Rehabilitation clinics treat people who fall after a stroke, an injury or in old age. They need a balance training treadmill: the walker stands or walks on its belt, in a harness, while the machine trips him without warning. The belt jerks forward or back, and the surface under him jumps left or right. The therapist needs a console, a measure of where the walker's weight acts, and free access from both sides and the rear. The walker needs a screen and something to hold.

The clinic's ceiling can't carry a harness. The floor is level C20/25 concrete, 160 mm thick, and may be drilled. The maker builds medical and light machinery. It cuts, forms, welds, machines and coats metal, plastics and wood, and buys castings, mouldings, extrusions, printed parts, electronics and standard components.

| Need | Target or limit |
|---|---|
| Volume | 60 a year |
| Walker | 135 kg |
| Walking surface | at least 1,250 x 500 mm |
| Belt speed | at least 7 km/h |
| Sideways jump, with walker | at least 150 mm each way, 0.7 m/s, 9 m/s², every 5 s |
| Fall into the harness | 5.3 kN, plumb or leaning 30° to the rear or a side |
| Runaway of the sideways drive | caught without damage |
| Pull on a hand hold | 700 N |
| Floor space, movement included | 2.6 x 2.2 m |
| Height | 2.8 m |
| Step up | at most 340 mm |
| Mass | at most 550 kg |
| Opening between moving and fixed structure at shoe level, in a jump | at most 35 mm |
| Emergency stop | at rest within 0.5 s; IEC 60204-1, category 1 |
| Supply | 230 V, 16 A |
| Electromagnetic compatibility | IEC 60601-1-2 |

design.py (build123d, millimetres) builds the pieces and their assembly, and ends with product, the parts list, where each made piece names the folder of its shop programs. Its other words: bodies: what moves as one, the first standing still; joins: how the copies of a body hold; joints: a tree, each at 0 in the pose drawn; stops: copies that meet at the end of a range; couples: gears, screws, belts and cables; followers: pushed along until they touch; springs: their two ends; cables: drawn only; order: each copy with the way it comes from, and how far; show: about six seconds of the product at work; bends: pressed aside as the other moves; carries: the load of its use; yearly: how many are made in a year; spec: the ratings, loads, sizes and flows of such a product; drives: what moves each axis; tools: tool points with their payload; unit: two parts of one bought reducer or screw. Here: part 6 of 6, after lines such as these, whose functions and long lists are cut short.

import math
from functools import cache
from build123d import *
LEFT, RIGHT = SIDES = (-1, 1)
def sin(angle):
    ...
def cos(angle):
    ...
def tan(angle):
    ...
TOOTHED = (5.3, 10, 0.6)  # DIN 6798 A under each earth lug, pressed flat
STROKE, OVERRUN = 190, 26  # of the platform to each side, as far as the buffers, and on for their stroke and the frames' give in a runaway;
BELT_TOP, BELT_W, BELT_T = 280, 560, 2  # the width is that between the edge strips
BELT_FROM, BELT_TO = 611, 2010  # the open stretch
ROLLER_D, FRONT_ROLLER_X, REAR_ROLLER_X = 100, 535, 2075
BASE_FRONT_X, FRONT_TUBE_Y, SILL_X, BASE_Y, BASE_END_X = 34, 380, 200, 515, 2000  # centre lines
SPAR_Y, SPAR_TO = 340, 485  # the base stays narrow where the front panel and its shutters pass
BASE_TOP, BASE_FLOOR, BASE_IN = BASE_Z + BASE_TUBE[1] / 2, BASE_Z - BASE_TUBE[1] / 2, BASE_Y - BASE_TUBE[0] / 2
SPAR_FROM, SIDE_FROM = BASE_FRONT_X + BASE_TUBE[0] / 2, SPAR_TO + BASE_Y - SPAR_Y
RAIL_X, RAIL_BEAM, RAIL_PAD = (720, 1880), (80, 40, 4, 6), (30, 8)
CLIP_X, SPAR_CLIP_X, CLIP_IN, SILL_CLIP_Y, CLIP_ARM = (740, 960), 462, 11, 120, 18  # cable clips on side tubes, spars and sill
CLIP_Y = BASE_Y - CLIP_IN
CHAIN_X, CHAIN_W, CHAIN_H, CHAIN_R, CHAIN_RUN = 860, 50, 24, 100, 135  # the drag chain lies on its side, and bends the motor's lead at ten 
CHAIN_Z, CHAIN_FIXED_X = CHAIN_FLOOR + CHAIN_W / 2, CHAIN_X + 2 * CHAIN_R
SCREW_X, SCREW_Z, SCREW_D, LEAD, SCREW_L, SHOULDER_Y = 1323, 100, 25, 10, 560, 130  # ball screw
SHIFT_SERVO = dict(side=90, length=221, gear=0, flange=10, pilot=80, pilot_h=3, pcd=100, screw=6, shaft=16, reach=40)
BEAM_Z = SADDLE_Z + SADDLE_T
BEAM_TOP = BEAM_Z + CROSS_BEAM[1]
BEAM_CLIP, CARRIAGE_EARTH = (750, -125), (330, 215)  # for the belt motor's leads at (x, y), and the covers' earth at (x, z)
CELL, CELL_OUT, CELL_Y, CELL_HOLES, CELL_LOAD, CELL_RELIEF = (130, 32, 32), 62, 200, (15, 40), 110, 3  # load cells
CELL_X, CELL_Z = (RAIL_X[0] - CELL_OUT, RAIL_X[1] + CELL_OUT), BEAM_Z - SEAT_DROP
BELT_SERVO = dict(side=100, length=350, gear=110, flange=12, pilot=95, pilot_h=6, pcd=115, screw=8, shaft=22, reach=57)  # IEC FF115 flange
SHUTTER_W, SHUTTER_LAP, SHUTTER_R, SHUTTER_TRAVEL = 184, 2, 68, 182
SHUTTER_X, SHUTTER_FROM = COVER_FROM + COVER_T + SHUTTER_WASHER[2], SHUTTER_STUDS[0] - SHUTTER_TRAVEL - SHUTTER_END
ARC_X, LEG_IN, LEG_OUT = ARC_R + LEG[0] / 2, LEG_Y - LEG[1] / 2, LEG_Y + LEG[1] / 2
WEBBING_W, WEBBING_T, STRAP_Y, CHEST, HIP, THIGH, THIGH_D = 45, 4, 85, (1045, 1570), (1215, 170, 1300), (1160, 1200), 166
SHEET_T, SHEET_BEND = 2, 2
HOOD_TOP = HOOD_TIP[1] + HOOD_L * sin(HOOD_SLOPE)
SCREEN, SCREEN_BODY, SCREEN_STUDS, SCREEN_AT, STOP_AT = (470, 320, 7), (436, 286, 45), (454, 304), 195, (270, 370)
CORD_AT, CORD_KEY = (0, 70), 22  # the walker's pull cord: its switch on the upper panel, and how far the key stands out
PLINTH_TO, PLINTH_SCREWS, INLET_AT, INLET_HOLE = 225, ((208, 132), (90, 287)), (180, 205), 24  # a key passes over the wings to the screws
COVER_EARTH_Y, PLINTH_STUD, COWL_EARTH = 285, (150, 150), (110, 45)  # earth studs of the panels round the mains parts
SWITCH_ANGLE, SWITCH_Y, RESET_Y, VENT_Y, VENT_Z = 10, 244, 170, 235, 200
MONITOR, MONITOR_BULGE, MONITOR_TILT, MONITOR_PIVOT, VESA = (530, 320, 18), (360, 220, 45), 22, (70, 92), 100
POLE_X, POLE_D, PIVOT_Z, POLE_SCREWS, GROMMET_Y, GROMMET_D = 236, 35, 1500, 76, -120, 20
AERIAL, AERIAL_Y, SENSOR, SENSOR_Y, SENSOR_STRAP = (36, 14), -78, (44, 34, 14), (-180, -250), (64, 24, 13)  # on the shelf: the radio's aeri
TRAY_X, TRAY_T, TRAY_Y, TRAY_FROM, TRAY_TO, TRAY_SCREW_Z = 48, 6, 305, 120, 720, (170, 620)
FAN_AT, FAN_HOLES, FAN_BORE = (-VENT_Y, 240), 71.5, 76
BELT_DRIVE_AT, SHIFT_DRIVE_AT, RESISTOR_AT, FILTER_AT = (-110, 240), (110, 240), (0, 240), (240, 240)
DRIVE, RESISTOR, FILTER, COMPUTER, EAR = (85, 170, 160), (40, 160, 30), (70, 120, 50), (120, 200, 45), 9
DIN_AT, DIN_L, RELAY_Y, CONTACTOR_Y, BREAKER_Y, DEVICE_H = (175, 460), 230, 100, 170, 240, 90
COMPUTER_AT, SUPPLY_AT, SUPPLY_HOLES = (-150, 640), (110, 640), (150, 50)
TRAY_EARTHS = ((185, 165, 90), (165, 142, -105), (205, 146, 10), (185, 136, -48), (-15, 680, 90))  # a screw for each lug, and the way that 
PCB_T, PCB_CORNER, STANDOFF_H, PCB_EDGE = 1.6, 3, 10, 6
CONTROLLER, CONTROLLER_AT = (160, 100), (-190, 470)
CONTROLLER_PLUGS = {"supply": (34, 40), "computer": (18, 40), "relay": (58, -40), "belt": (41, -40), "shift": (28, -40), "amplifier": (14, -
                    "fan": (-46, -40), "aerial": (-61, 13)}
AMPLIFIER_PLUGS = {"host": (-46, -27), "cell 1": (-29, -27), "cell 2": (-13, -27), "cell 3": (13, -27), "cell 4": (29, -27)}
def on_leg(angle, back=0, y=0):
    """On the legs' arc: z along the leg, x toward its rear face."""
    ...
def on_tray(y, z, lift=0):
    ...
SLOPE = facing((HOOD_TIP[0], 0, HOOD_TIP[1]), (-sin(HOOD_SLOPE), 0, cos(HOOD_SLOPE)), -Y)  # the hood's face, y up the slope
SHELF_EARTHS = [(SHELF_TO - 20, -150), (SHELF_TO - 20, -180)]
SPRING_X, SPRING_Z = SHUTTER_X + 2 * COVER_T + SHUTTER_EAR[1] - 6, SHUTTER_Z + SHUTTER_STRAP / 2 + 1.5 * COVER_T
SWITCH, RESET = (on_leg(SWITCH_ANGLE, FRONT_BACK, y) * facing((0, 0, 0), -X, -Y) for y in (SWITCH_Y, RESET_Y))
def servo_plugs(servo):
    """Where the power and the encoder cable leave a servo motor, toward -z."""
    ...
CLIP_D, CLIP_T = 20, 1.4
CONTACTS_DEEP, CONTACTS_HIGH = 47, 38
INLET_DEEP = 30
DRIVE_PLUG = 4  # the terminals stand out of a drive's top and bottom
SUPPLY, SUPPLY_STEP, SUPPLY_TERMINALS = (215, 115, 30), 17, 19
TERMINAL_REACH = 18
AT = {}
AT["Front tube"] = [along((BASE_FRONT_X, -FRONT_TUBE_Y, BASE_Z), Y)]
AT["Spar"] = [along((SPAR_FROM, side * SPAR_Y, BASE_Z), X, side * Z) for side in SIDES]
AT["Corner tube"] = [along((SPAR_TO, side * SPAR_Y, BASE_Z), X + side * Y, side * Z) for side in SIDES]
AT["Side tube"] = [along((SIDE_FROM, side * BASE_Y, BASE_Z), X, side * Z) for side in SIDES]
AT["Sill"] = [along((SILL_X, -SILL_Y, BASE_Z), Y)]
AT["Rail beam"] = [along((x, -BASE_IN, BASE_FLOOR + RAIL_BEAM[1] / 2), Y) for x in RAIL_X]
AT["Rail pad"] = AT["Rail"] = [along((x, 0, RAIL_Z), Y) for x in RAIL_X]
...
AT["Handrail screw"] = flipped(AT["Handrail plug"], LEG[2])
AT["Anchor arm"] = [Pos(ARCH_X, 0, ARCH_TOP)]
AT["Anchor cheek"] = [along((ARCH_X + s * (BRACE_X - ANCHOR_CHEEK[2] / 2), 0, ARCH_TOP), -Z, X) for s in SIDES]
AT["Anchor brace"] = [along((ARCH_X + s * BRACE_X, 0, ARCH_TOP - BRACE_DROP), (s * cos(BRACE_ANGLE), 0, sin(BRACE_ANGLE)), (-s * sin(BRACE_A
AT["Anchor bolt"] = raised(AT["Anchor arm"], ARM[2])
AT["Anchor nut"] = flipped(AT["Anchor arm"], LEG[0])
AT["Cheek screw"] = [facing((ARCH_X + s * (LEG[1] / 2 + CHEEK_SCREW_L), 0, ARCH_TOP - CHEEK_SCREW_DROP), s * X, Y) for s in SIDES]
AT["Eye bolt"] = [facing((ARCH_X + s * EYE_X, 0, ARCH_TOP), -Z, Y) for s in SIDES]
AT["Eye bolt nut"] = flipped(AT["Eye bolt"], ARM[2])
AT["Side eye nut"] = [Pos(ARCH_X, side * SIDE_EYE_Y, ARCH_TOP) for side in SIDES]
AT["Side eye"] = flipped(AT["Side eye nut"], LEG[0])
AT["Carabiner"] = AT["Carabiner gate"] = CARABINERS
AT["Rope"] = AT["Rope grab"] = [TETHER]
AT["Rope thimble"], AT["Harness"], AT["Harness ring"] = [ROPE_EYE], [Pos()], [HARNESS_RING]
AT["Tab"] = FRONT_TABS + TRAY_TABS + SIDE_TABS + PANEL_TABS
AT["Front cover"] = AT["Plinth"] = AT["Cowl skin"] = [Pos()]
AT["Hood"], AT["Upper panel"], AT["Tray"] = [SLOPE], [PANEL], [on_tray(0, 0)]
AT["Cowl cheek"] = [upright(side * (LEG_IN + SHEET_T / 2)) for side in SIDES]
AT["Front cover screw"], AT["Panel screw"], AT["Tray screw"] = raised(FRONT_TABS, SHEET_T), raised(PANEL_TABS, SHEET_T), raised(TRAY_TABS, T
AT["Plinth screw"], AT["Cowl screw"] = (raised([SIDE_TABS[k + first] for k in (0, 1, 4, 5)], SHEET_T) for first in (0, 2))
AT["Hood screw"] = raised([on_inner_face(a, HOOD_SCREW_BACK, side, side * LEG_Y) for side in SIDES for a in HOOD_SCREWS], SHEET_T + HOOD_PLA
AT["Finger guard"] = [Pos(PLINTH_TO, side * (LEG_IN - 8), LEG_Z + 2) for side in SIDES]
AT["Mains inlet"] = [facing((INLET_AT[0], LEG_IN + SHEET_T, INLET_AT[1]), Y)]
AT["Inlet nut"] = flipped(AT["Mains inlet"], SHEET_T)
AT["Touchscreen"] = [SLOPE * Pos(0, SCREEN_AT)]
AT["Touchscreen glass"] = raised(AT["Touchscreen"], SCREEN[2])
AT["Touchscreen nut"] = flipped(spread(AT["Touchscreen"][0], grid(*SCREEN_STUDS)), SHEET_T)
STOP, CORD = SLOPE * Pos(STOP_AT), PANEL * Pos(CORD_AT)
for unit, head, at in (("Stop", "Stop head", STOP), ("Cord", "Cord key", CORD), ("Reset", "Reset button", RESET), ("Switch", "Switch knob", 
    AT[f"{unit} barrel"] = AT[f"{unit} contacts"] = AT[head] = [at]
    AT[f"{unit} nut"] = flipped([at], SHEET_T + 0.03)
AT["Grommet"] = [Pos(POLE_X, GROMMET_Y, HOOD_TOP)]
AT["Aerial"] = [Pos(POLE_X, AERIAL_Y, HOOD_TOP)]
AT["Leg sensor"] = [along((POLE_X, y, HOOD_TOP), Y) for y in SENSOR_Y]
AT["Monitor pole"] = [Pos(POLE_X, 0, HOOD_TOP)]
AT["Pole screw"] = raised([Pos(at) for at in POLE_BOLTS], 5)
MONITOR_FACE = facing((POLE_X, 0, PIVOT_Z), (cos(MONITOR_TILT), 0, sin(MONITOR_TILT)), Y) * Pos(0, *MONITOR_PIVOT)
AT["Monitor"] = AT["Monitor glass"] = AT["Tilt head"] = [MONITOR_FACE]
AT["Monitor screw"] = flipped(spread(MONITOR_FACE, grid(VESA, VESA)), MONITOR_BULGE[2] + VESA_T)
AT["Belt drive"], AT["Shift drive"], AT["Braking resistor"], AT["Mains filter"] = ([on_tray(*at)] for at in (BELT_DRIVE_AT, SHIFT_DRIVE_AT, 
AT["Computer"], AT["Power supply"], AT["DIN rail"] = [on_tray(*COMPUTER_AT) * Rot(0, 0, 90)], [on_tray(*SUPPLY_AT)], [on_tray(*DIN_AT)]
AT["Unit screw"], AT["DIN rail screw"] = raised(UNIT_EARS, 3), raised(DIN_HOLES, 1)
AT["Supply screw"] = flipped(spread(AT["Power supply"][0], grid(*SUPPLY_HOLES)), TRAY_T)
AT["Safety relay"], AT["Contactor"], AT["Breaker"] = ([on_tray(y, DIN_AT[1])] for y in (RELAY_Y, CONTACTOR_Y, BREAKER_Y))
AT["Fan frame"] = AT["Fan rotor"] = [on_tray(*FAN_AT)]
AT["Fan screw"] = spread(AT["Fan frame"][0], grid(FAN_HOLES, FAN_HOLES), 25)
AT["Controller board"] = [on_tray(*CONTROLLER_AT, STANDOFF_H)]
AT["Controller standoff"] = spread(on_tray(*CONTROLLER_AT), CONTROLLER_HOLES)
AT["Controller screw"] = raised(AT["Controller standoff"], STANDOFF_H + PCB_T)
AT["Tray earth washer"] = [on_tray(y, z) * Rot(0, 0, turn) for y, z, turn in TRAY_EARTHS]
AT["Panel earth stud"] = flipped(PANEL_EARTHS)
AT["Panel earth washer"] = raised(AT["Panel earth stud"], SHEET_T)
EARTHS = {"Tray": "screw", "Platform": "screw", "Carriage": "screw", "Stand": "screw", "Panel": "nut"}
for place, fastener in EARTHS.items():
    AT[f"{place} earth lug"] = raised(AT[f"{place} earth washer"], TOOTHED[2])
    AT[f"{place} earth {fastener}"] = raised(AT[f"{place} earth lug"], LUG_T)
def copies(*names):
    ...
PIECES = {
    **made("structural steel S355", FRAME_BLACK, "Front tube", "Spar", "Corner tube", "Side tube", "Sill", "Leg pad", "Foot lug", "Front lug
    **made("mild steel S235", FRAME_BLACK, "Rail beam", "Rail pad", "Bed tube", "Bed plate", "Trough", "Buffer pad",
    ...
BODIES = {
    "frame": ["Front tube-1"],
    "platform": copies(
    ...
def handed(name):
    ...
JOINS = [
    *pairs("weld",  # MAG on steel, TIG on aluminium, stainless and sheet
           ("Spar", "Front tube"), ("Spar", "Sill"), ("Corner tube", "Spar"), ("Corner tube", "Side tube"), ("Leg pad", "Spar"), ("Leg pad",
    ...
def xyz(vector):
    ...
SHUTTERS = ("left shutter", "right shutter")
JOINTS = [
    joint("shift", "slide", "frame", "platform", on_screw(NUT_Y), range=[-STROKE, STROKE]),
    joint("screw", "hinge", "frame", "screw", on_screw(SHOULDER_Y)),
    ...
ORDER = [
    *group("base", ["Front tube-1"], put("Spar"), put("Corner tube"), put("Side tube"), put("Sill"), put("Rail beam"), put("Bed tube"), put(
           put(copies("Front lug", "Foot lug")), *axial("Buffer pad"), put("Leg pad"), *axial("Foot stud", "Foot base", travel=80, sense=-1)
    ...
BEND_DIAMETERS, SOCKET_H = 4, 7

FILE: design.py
def lead(d, colour, *route):
    """A cable along straight runs with round corners. A name in the route is the body that carries the points after it, and a number the next corner's radius."""
    body, points, radii = "frame", [], {}
    for item in route:
        if isinstance(item, str):
            body = item
        elif isinstance(item, int):
            radii[len(points)] = item
        else:
            points.append((body, item.position if isinstance(item, Location) else Vector(item)))
    runs = [b - a for (_, a), (_, b) in zip(points, points[1:])]
    ways = [run.normalized() for run in runs]
    need = [0, *[radii.get(k, BEND_DIAMETERS * d) * tan(a.get_angle(b) / 2) for k, (a, b) in enumerate(zip(ways, ways[1:]), 1)], 0]
    room = [min(1, (run.length - 1) / (need[k] + need[k + 1] + 1e-9)) for k, run in enumerate(runs)]
    through = [(*points[0], ways[0])]
    for k, (body, point) in enumerate(points[1:-1], 1):
        back = need[k] * min(room[k - 1:k + 1])
        through += [(body, point - ways[k - 1] * back, ways[k - 1]), (body, point + ways[k] * back, ways[k])] if back > 0.5 else [(body, point, ways[k])]
    return {"d": d, "finish": f"{colour} rubber", "through": [[body, xyz(point), xyz(way)] for body, point, way in [*through, (*points[-1], ways[-1])]]}


def controller_plug(name, lift, *on, high=SOCKET_H):
    """Out of its socket to so far from the tray, and on up or down it to these heights."""
    y, z = (a + b for a, b in zip(CONTROLLER_AT, CONTROLLER_PLUGS[name]))
    return [on_tray(y, z, STANDOFF_H + PCB_T + high), *[on_tray(y, up, lift) for up in (z, *on)]]


def amplifier_plug(name, z, out):
    """Up from that height and into its socket."""
    x, y, high = (AT["Amplifier board"][0] * Pos(*AMPLIFIER_PLUGS[name], PCB_T + SOCKET_H)).position
    return [(x, y - out, z), (x, y - out, high), (x, y, high)]


def button_terminal(at, x=0):
    return [at * Pos(x, -CONTACTS_HIGH / 2, -35), at * Pos(x, -80, -35)]


def supply_terminal(z, lift):
    return [on_tray(SUPPLY_END - SUPPLY_STEP / 2, z, h) for h in (SUPPLY_TERMINALS, lift)]


def under_plinth(side, x, y, lane):
    """Down to the sill, out under the plinth, and along spar and corner to a side tube's clips."""
    out, z = LANES[lane][0] - CLIP_IN, BASE_TOP + CLIP_T + CLIP_D / 2 + LANES[lane][1]
    across, mitre = 268 - LANES[lane][0], out * tan(22.5)
    return [(x, y, z), (across, y, z), (across, side * (SPAR_Y + out), z), (SPAR_TO - mitre, side * (SPAR_Y + out), z), (SIDE_FROM - mitre, side * (BASE_Y + out), z)]


def through_chain(start, lane):
    """From the left clips along the trough's high wall and round the drag chain."""
    x, (_, y, z), high, bend = CHAIN_FIXED_X, start[-1], CHAIN_Z + LANES[lane][2], CHAIN_RUN + CHAIN_R
    return [*start, (x, y, z), (x, -440, z), (x, -340, high), (x, 0, high), CHAIN_R - 1, (x, bend, high), "platform", CHAIN_R - 1, (CHAIN_X, bend, high), (CHAIN_X, 0, high)]


def to_belt_unit(lane, y):
    """On from the drag chain, and forward through the clip under the first cross beam."""
    (clip_x, clip_y), (across, up) = BEAM_CLIP, BEAM_LANES[lane]
    z = BEAM_Z - CLIP_T - CLIP_D / 2 + up
    return [(CHAIN_X, clip_y + 3 * across, CHAIN_Z + LANES[lane][2]), (clip_x + 25, clip_y + across, z), (RAIL_X[0] - 50, clip_y + across, z), (FRONT_ROLLER_X + 40, y, CELL_Z)]


def limit_lead(side, y):
    """From the shift drive across to one side, and past the trough to that side's end switch."""
    start = [*tray_run((y, DRIVE_FOOT, 53), (y, 105, 53), (side * 200, 105, 53)), (150, side * 200, 86), *under_plinth(side, 0, side * 200, "limit")[1:]]
    (x, y, z), (_, out, high) = (AT["Limit switch"][side > 0] * Pos(0, 0, -30)).position, start[-1]
    return [*start, (x - 38, out, high), (x - 38, side * (BASE_IN - 25), high), (x - 38, y, z), (x, y, z)]


def cell_lead(k):
    """From a load cell round to the left under the stringers, and along outside them."""
    (x, y, _), way = AT["Load cell"][k].position, SIDES[k // 2]
    side, z, lane = SIDES[k % 2], CELL_Z + CELL[2] / 2, x + way * (38 + 8 * (k % 2))
    end = amplifier_plug(f"cell {k + 1}", BEAM_TOP + 6, 20 + 8 * (k in (1, 2)))
    return [(x, y, z), (x, y - side * 30, z), (lane, y - side * 30, z), (lane, end[0][1], z), (lane, *end[0][1:]), *end]


def up_to_hood(y):
    """In front of the stand's rungs."""
    return [on_leg(a, -19, y) for a in (10, 15)]


def up_to_shelf(y, back=0):
    return [*[at * Pos(back, 0) for at in (*up_to_hood(y), on_leg(17, 10, y))], (POLE_X + back, y, HOOD_TOP - 45)]


def to_monitor(y):
    return [*up_to_shelf(y), (POLE_X, y, HOOD_TOP + 40), "monitor", *[MONITOR_FACE * Pos(y, -MONITOR_BULGE[1] / 2 - out, -30) for out in (55, 0)]]


def motor_plugs(name, servo):
    return [tuple((AT[name][0] * Pos(plug)).position) for plug in servo_plugs(servo)]


LANES = {"power": (0, -5, -7), "encoder": (-6.3, 2.2, 2), "amplifier": (6.6, 2, 8), "limit": (0.5, 2.6), "earth": (0, 7.5, 13)}  # out and up in the clips, up in the chain
BEAM_LANES = {"power": (4.5, 0), "encoder": (-4, -4), "earth": (-6.5, 4)}
HOST_Z = BEAM_Z + 13  # of the amplifier's lead, under the stringers
SUPPLY_END = SUPPLY_AT[0] + SUPPLY[0] / 2
DRIVE_FOOT, DRIVE_HEAD = (BELT_DRIVE_AT[1] + s * (DRIVE[1] / 2 + DRIVE_PLUG) for s in SIDES)
FILTER_FOOT, FILTER_HEAD = (FILTER_AT[1] + s * FILTER[1] / 2 for s in SIDES)
DIN_FOOT, DIN_HEAD = (DIN_AT[1] + s * DEVICE_H / 2 for s in SIDES)
COMPUTER_FOOT, COMPUTER_HEAD = (COMPUTER_AT[1] + s * COMPUTER[0] / 2 for s in SIDES)
INLET_END, INLET_LIFT = LEG_IN + SHEET_T - INLET_DEEP, INLET_AT[0] - TRAY_X
(SHIFT_POWER, SHIFT_ENCODER), (BELT_POWER, BELT_ENCODER) = motor_plugs("Shift motor", SHIFT_SERVO), motor_plugs("Belt motor", BELT_SERVO)
EARTH_IN, EARTH_OUT, EARTH_UP, EARTH_DOWN, EARTH_BACK, EARTH_END, EARTH_ON, CARRIAGE_END, STAND_END, PLINTH_EARTH, COVER_EARTH, COWL_END = (
    at * Pos(TERMINAL_REACH, 0, 2.5) for place in EARTHS for at in AT[f"{place} earth lug"])
EARTH_LIFT = TOOTHED[2] + 2.5


def tray_run(*points):
    return [on_tray(*point) for point in points]


def from_drive(side, y, lift, lane):
    """The clip on the sill takes the pull off the drive's plugs."""
    return [on_tray(side * y, DRIVE_FOOT, lift), *under_plinth(side, TRAY_X + lift, side * (SILL_CLIP_Y + LANES[lane][0]), lane)]


def down_tray(plug, y, lift):
    """From the controller down past the fan."""
    return [*controller_plug(plug, lift), on_tray(y, 370, lift)]


SHIFT_POWER_RUN, SHIFT_ENCODER_RUN = from_drive(RIGHT, SILL_CLIP_Y, 80, "power"), from_drive(RIGHT, 98, 120, "encoder")
CABLES = [
    # Mains, 3 x 1.5 mm2, and earth, 2.5 mm2
    lead(8, "black", *button_terminal(SWITCH, -10), *tray_run((254, 640, 27), (254, 520, INLET_LIFT), (254, INLET_AT[1] + 3, INLET_LIFT), (INLET_END, INLET_AT[1] + 3, INLET_LIFT))),
    lead(8, "black", *button_terminal(SWITCH, 10), *tray_run((234, 620, 27), (234, 560, 40), (234, DIN_HEAD, 40))),
    lead(8, "black", *tray_run((BREAKER_Y, DIN_FOOT, 35), (BREAKER_Y, FILTER_HEAD, 35))),
    lead(8, "black", *tray_run((232, FILTER_FOOT, 25), (232, 145, 25), (172, 145, 25), (172, DIN_FOOT, 25))),
    lead(8, "black", *tray_run((160, DIN_FOOT, 60), (160, 392, 60), (122, 352, 60), (122, DRIVE_HEAD, 60))),
    lead(8, "black", *tray_run((CONTACTOR_Y, DIN_HEAD, 50), (CONTACTOR_Y, 545, 50), (-98, 545, 50), (-98, 400, 50), (-98, DRIVE_HEAD, 58))),
    lead(6, "black", *tray_run((250, FILTER_FOOT, 12), (250, 150, 12), (296, 150, 12), (296, 675, 12), (SUPPLY_END, 675, 12))),
    lead(6, "black", *tray_run((-110, DRIVE_HEAD, 138), (-110, 362, 138), (110, 362, 138), (110, DRIVE_HEAD, 138))),
    lead(6, "white", *tray_run((98, DRIVE_HEAD, 103), (98, 358, 103), (0, 358, 15), (0, RESISTOR_AT[1] + RESISTOR[1] / 2, 15))),
    lead(4, "green", *tray_run((INLET_END, INLET_AT[1] - 6, INLET_LIFT), (TRAY_EARTHS[0][0], INLET_AT[1] - 6, INLET_LIFT), (TRAY_EARTHS[0][0], INLET_AT[1] - 6, EARTH_LIFT)), EARTH_IN),
    lead(4, "green", *through_chain([EARTH_OUT, EARTH_OUT * Pos(22, 0), *tray_run((-170, 111, 15)), (130, -170, 91), *under_plinth(LEFT, 0, -170, "earth")[1:]], "earth"),
         *to_belt_unit("earth", SHELF_EARTHS[0][1]), EARTH_END * Pos(40, 0), EARTH_END),
    lead(4, "green", *tray_run((INLET_END, INLET_AT[1] - 6, INLET_LIFT + 5), (INLET_END - 35, INLET_AT[1] - 6, INLET_LIFT + 5)), PLINTH_EARTH * Pos(35, 0, 60),
         PLINTH_EARTH * Pos(35, 0), PLINTH_EARTH),
    lead(4, "green", EARTH_DOWN, EARTH_DOWN * Pos(25, 0), STAND_END * Pos(35, 0), STAND_END),
    lead(4, "green", "platform", EARTH_ON, EARTH_ON * Pos(60, 0), CARRIAGE_END * Pos(45, 0, 50), CARRIAGE_END * Pos(45, 0), CARRIAGE_END),
    lead(4, "green", EARTH_UP, *tray_run((281, 159, 4), (281, 380, 4), (281, 420, 22), (COVER_EARTH_Y, 740, 22)), COVER_EARTH * Pos(25, 0), COVER_EARTH),
    lead(4, "green", EARTH_BACK, EARTH_BACK * Pos(25, 0), *tray_run((-15, 760, 14), (-60, 775, 60)), COWL_END * Pos(40, 0, 10), COWL_END),  # its slack lets the cowl be laid aside
    # 24 V
    lead(4, "red", *supply_terminal(592, 38), *controller_plug("supply", 38, 562)[::-1]),
    lead(4, "red", *supply_terminal(612, 36), on_tray(COMPUTER_AT[0] + COMPUTER[1] / 2, 612, 35)),
    lead(4, "red", *supply_terminal(630, 62), *tray_run((RELAY_Y, 630, 62), (RELAY_Y, DIN_HEAD, 62))),
    lead(4, "black", *supply_terminal(650, 45), *tray_run((209, 735, 45), (GROMMET_Y + 4, 735, 45)), *to_monitor(GROMMET_Y + 4)),
    lead(4, "red", *supply_terminal(602, 70), *tray_run((SUPPLY_END - SUPPLY_STEP / 2, 400, 70), (124, 400, 100), (124, DRIVE_HEAD, 100))),
    lead(4, "red", *tray_run((96, DRIVE_HEAD, 146), (96, 348, 146), (-96, 348, 146), (-96, DRIVE_HEAD, 146))),
    lead(4, "red", *controller_plug("fan", 36), on_tray(FAN_AT[0], FAN_AT[1] + 40, 23)),
    # Stop circuit
    lead(6, "yellow", *button_terminal(STOP), *up_to_hood(-STOP_AT[0])[::-1], *tray_run((-STOP_AT[0], 715, 62), (RELAY_Y - 7, 715, 62), (RELAY_Y - 7, DIN_HEAD, 62))),
    lead(5, "yellow", *button_terminal(STOP, -7), *[on_leg(15.2, 20, y) for y in (7 - STOP_AT[0], 0)], *button_terminal(CORD)[::-1]),  # in series with the stop button
    lead(3, "red", CORD * Pos(0, 0, CORD_KEY), CORD * Pos(0, 0, 100), 150, (600, 0, 900), 150, (CHEST[0] + 2, 0, 1040),
         (CHEST[0] + 2, 0, CHEST[1] - 28)),  # the walker's pull cord, clipped under his chest buckle
    lead(4, "blue", *button_terminal(RESET), *tray_run((RESET_Y, 715, 72), (RELAY_Y + 7, 660, 72), (RELAY_Y + 7, DIN_HEAD, 64))),
    lead(4, "blue", *tray_run((RELAY_Y + 6, DIN_FOOT, 30), (RELAY_Y + 6, 390, 30), (153, 390, 30), (153, DIN_FOOT, 30))),

    lead(5, "yellow", *tray_run((RELAY_Y - 6, DIN_FOOT, 36), (RELAY_Y - 6, 392, 36)), *controller_plug("relay", 36, 392)[::-1]),
    lead(4, "yellow", *tray_run((RELAY_Y, DIN_FOOT, 56), (RELAY_Y, DRIVE_HEAD, 56))),
    lead(4, "yellow", *tray_run((122, DRIVE_HEAD, 120), (122, 348, 120), (-122, 348, 120), (-122, DRIVE_HEAD, 120))),
    # Signals
    lead(4, "grey", *controller_plug("belt", 72), *tray_run((-122, 365, 72), (-122, DRIVE_HEAD, 72))),
    lead(4, "grey", *controller_plug("shift", 86, 380), *tray_run((112, 380, 86), (112, DRIVE_HEAD, 86))),
    lead(4, "grey", *controller_plug("computer", 35, COMPUTER_FOOT)),
    lead(6, "black", *tray_run((GROMMET_Y - 3, COMPUTER_HEAD, 22), (GROMMET_Y - 3, 740, 22)), *to_monitor(GROMMET_Y - 3)),
    lead(5, "black", *tray_run((-160, COMPUTER_HEAD, 22), (-160, 740, 22)), on_leg(10, -19, -160), on_leg(13, -19, -160),
         *[SLOPE * Pos(160, 120, -SCREEN_BODY[2] - out) for out in (50, 0)]),
    *[lead(4, "grey", *limit_lead(side, SHIFT_DRIVE_AT[0] + side * 12)) for side in SIDES],
    lead(2, "black", *controller_plug("aerial", 30, 740, high=1.5), *up_to_shelf(GROMMET_Y, -5), (POLE_X - 5, GROMMET_Y, HOOD_TOP + 12),
         (POLE_X, AERIAL_Y - AERIAL[0] / 2 - 8, HOOD_TOP + 5), (POLE_X, AERIAL_Y - AERIAL[0] / 2, HOOD_TOP + 5)),
    lead(5, "grey", *through_chain([*down_tray("amplifier", -162, 58), *under_plinth(LEFT, TRAY_X + 58, -162, "amplifier")], "amplifier"),
         (CHAIN_X, -160, CHAIN_Z + LANES["amplifier"][2]), (CHAIN_X, -220, HOST_Z), (CHAIN_X, amplifier_plug("host", 0, 40)[0][1], HOST_Z), *amplifier_plug("host", HOST_Z, 40)),
    *[lead(4, "black", "platform", *cell_lead(k)) for k in range(4)],  # these and the lead before are tied to each stringer that they pass
    # Motors
    lead(10, "orange", *SHIFT_POWER_RUN, (SCREW_X - 45, *SHIFT_POWER_RUN[-1][1:]), (SHIFT_POWER[0], CLIP_Y, SHIFT_POWER[2]), SHIFT_POWER),
    lead(6, "black", *SHIFT_ENCODER_RUN, (SCREW_X - 100, *SHIFT_ENCODER_RUN[-1][1:]), (SCREW_X - 45, CLIP_Y - 13, SHIFT_ENCODER[2]), (SHIFT_ENCODER[0], CLIP_Y - 13, SHIFT_ENCODER[2]), SHIFT_ENCODER),
    lead(10, "orange", *through_chain(from_drive(LEFT, SILL_CLIP_Y, 80, "power"), "power"), *to_belt_unit("power", -100), (BELT_POWER[0], -100, BELT_POWER[2]), BELT_POWER),
    lead(6, "black", *through_chain(from_drive(LEFT, 98, 120, "encoder"), "encoder"), *to_belt_unit("encoder", -125), (BELT_ENCODER[0], -125, 160), (BELT_ENCODER[0], -125, BELT_ENCODER[2]),
         BELT_ENCODER),
]

product = {
    "name": "Balance training treadmill",
    "yearly": 60,
    "pieces": PIECES,
    "bodies": BODIES,
    "joins": JOINS,
    "joints": JOINTS,
    "stops": [*[{"joint": "shift", "at": side * STROKE, "between": [f"Buffer rod-{k + 1}", f"Buffer pad-{k + 1}"]} for k, side in enumerate(SIDES)],
              *[{"joint": shutter, "at": at, "between": [handed("shutter")[k], f"Shutter bush-{2 * k + bush}"]}
                for k, shutter in enumerate(SHUTTERS) for at, bush in ((0, 2), (SHUTTER_TRAVEL, 1))]],
    "followers": [{"joint": shutter, "between": [handed("shutter")[k], f"Shutter pad-{k + 1}"], "toward": -1} for k, shutter in enumerate(SHUTTERS)],
    "springs": [{"copy": "Shutter spring-1", "from": [SHUTTERS[0], [SPRING_X, -SHUTTER_FROM, SPRING_Z]], "to": [SHUTTERS[1], [SPRING_X, SHUTTER_FROM, SPRING_Z]]}],
    "couples": [
        {"follows": "screw", "drive": "shift", "ratio": -360 / LEAD, "between": ["Ball screw-1", "Ball nut-1"], "unit": True},
        {"follows": "belt rotor", "drive": "belt", "between": ["Motor pulley-1", "Roller pulley-1"], "belt": "Drive belt-1"},
        {"follows": "rear roller", "drive": "belt", "between": ["Roller tube-2", "Roller tube-1"], "belt": "Running belt-1"},
    ],
    "bends": [["Drag chain-1", "Chain end-1"]],
    "drives": [
        {"joint": "shift", "by": ["Shift motor-1", "Shift rotor-1"], "rated": 1980, "peak": 6270, "speed": 830, "brake": True},  # 90 % through the ball screw
        {"joint": "belt", "by": ["Belt motor-1", "Belt rotor-1"], "rated": 43, "peak": 86, "speed": 3000},  # 30 to 45 teeth, and 96 % through the toothed belt
    ],
    "tools": [{"on": "Deck board-1", "at": [(BELT_FROM + BELT_TO) / 2, 0, BELT_TOP], "payload_kg": 135}],
    # Rails: mains 230 V 16 A from the inlet through main switch, breaker and filter to the contactor and the 24 V supply; the drives' common 325 V link with
    #   the braking resistor; 24 V 8.8 A (5.7 A drawn) for computer, screens, safety relay, controller, fan, and the drives' logic and brake;
    #   3.3 V 0.5 A from a converter on each board.
    # Shift motor (9 A, 30 A peak) and its brake: shift drive, orange 4 x 1.5 + 2 x 0.5 mm2 along the base's right side; its encoder: black lead beside it.
    # Belt motor (13 A, 30 A peak): belt drive, orange 4 x 1.5 mm2 through the drag chain; its encoder, the platform's earth and the amplifier's lead likewise.
    # Load cells: amplifier board, which reports to the controller by RS-485; a TVS array guards the pair at the plug on each board.
    # End switches: grey leads to the shift drive's own limit inputs; it brakes at peak torque whatever the controller asks, and reports by CAN.
    # Earth: from the inlet to plinth and tray, from the tray to front cover, cowl, stand and belt frame, and on to the carriage. Each lug has a screw or stud
    #   of its own, and a toothed washer on a patch that is masked from the coat.
    # Drives: CAN from the controller, grey. Fan: the controller's 24 V output, red. Screens and controller: the computer's ports.
    # Leg sensors: the controller's radio, whose black coaxial lead goes through the grommet to the aerial on the shelf.
    # Stop: the safety relay is always powered. Each of its two input channels runs through a contact of the stop button, one of the pull cord's switch and one of the controller's two
    #   force-guided relays, yellow. Each of those is held by a watchdog of its own, and drops when the walker's weight leaves the belt, on a fault, or 20 ms after
    #   the program hangs; its second contact is read back before each start. The instant contacts open the drives' quick-stop inputs, yellow, which brake the belt
    #   in 0.4 s and the shift in 0.1 without the controller. After 0.6 s the delayed ones take off the torque and drop contactor and brake, until the reset button
    #   is pressed (IEC 60204-1, stop category 1). Without power, the belt drive shorts its motor's windings.
    "cables": CABLES,
    "order": ORDER,
    "show": [
        {"move": {"belt": 900}, "seconds": 1.2, "steady": True},
        {"move": {"shift": -180, "belt": 1300}, "seconds": 0.5},
        {"move": {"shift": 0, "belt": 2000}, "seconds": 1},
        {"move": {"belt": 2900}, "seconds": 0.4},
        {"move": {"belt": 3400}, "seconds": 0.7, "steady": True},
        {"move": {"shift": 180, "belt": 3800}, "seconds": 0.5},
        {"move": {"shift": 0, "belt": 4500}, "seconds": 1},
        {"move": {"belt": 3960}, "seconds": 0.7},
    ],
    "carries": [{"on": ["Deck board-1"], "newtons": 2650}, {"on": ["Eye bolt-2"], "newtons": 5300},  # twice the patient's weight in a stumble, four times in the harness
                {"on": ["Eye bolt-2"], "newtons": 5300, "way": xyz((sin(30), 0, -cos(30)))},  # the belt has carried him to its end
                {"on": ["Eye bolt-2"], "newtons": 5300, "way": xyz((0, sin(30), -cos(30)))},  # a jump has thrown him aside; the floor anchors hold the base down
                *[{"on": [tread], "newtons": 1325} for tread in copies("Right cover", "Front plate", "Hump")], {"on": ["Right handrail-1"], "newtons": 700}],
    "spec": {"size": [2360, 1560, 2500], "grams": 400000, "volts": 230, "watts": 3600},
}
